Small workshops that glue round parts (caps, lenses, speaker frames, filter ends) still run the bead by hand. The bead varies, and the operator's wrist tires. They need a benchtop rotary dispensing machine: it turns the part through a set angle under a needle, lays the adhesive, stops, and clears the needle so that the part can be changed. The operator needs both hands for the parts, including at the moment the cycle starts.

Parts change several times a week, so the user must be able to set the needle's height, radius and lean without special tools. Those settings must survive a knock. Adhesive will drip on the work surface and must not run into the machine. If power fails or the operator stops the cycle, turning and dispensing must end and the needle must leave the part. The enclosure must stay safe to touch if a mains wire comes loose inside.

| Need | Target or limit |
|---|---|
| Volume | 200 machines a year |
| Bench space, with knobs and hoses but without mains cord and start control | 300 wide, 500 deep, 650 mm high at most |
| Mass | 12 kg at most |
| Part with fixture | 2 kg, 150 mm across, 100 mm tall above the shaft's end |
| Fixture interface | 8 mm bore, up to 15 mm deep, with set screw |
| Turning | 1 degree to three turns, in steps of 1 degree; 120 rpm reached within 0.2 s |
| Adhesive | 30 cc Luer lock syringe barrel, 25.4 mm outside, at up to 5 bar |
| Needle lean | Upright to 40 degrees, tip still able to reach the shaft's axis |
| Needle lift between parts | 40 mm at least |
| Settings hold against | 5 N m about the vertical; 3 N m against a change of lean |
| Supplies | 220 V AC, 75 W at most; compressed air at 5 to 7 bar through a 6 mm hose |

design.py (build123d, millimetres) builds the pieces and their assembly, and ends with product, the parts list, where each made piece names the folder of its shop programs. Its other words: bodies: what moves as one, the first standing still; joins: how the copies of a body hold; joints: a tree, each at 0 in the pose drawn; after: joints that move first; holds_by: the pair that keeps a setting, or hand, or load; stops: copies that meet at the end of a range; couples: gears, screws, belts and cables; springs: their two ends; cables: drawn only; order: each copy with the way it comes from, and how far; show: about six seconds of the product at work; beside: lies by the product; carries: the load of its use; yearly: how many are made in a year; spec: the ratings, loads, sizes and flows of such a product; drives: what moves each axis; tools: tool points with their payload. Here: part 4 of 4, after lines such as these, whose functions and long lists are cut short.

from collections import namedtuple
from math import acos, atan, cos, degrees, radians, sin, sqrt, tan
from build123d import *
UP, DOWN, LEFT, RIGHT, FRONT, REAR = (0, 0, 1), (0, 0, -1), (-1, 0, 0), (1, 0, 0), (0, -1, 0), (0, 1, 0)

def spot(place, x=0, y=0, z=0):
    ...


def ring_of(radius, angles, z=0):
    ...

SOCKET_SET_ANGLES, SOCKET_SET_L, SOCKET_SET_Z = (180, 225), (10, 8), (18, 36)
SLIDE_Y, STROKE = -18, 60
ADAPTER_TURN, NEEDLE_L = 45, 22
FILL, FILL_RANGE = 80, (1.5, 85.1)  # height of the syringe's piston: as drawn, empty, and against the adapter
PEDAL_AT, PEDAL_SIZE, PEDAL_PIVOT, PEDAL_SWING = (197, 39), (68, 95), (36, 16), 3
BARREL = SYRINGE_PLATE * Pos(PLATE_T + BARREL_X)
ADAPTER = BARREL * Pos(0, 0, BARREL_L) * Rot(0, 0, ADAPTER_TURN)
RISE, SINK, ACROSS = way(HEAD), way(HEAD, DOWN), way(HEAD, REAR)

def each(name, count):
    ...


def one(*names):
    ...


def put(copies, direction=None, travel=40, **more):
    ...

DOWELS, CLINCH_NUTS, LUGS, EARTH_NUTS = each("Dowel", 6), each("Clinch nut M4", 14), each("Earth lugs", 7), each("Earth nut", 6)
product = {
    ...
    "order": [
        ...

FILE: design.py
        {"group": "slide", "steps": [
            put("Carriage-1"), put(one("Rail", "Runner"), LEFT, 20), put(each("Rail screw", 3), LEFT, 15), put(each("Rail screw", 5)[3:], LEFT, 15, aside={"Runner-1": [STROKE * v for v in SINK]}),
            put("Slide block-1", LEFT, 25), put(each("Runner screw", 4), LEFT, 25), put("Bumper-1", RISE, 15),
            put(one("Cylinder", "Piston rod"), RISE, 100), put("Cylinder nut-1", SINK, 90), put(each("Reed switch", 2), ACROSS, 25), put(each("Throttle", 2), ACROSS, 10),
            put("Rod lock nut-1", SINK, 20), put("Rod bush-1", SINK, 20), put("Rod bracket-1", SINK, 20), put(each("Rod bracket screw", 2), SINK, 15),
            put("Rod washer-1", SINK, 15), put("Rod nut-1", SINK, 15)]},
        {"group": "stop", "steps": [put("Stop bracket-1"), put("Stop screw-1", SINK, 20), put("Stop nut-1", RISE, 12)]},
        {"group": "head", "steps": [
            put("Tilt plate-1"), put(DOWELS[:2], RIGHT, 10), put("@slide", RIGHT, 20), put(each("Block screw", 2), LEFT, 25)]},
        {"group": "collar", "steps": [put("Collar-1"), put("Swivel stop-1", REAR, 15), put("Collar screw-1", REAR, 25)]},
        {"group": "arm", "steps": [put("Arm-1"), put(each("Tilt spacer", 2), RIGHT, 10)]},
        {"group": "ring", "steps": [put("Barrel clamp-1"), put(DOWELS[4], LEFT, 10), put(one("Thumb screw", "Thumb screw tip"), RIGHT, 15)]},
        {"group": "cap", "steps": [put("Column cap-1"), put("Loom grommet-1", UP, 20)]},
        {"group": "seat", "steps": [put("Barrel seat-1"), put(DOWELS[5], RISE, 10)]},
        {"group": "holder", "steps": [
            put("Syringe plate-1"), put("@ring", RIGHT, 15), put(each("Barrel clamp screw", 2), LEFT, 20), put("@seat", SINK, 15), put(each("Barrel seat screw", 2), SINK, 20)]},
        # The loom is laid in the foot plate's groove; stand, column, collar, clamp and cap are threaded over it, and the reed switches' plug is wired last
        {"group": "deck", "steps": [
            put("Top plate-1"), put("Corner block-1", DOWN, 15), put(each("Corner block screw", 2), DOWN, 25),
            put("@drive", DOWN, 40), put(each("Pillar screw", 4), DOWN, 40), put("Spindle seal-1", UP, 25),  # over a fitting sleeve, which covers the stub's flat
            put("Foot plate-1", UP, 20), put(each("Foot clamp screw", 4), UP, 25), put("@stand", UP, 20), put(each("Saddle screw", 4), UP, 25), put("Column-1", UP, 60),
            *[put(each(name, 2), ring_of(1, [a])[0], 12) for name, a in zip(("Long set screw", "Socket set screw"), SOCKET_SET_ANGLES)],
            put("@collar", UP, 60), put("Clamp block-1", UP, 45), put(each("Pinch screw", 2), FRONT, 35), put("@cap", UP, 15),
            put(DOWELS[2:4], RIGHT, 15), put("@arm", RIGHT, 20), put(each("Arm screw", 4), RIGHT, 25),
            put("@head", RIGHT, 30), put("Pivot washer-1", RIGHT, 30), put("Pivot screw-1", RIGHT, 35), put("Lock bolt-1", RIGHT, 40), put("Lock washer-1", LEFT, 15), put("Wing nut-1", LEFT, 15),
            put("@stop", RIGHT, 45), put(each("Stop bracket screw", 2), RISE, 20),  # any earlier, the bracket would bar the pivot screw's way
            put("@holder", RIGHT, 20), put(each("Syringe plate screw", 4), RIGHT, 15),
            put("Loom clip-1", ACROSS, 15), put("Loom clip screw-1", ACROSS, 15)]},
        put("@deck", UP, 100), put(each("Top screw", 3), UP, 25), put("Corner screw-1", REAR, 20),
        # Earth lead, motor and sensors are connected through the floor hatch, where the belt is tensioned too; the loom is plugged in from outside
        put(LUGS[6], DOWN, 100), put("Top earth screw-1", DOWN, 100),
        put("Floor cover-1", DOWN, 10), put(each("Cover screw", 4), DOWN, 10), put("Reed plug-1", REAR, 15),
        {"group": "syringe", "steps": [
            put("Barrel-1"), put("Needle-1", SINK, 12), put("Syringe piston-1", RISE, 40),
            put(one("Adapter", "Adapter seal", "Adapter hose", "Coupler"), RISE, 20, turn={"at": spot(ADAPTER), "axis": RISE, "angle": 90})]},
        put("@syringe", RISE, 115),
        put("Pedal plug-1", REAR, 15), put(one("Pedal base", "Treadle", "Pedal pin", "Pedal spring"), UP, 40)],
    "show": [
        {"move": {"slide": STROKE}, "seconds": 0.6},
        {"move": {"height": -115, "foot": -20, "tilt": 6, "swivel": -6}, "seconds": 1.4},
        {"move": {"pedal": PEDAL_SWING}, "seconds": 0.2},
        {"move": {"slide": 0, "pedal": 0}, "seconds": 0.6},
        {"move": {"spindle": 720, "dose": -2}, "seconds": 2, "steady": True},
        {"move": {"slide": STROKE}, "seconds": 0.5},
        {"move": {"height": 0, "foot": 0, "tilt": 0, "swivel": 0}, "seconds": 1.2}],
    "spec": {"grams": 10000,
             "volts": 220, "watts": 75, "mates": [["Motor stator-1", "NEMA 23"]],
             "flows": [{"of": "adhesive", "bar": 5, "in": spot(BARREL, z=FILL - 10), "out": spot(BARREL, z=1 - NEEDLE_L), "bore": 0.6}],
             "loads": [{"on": "Spindle-1", "newtons": 20, "way": DOWN}, {"joint": "tilt", "newton_metres": 3}, {"joint": "swivel", "newton_metres": 5}]}}
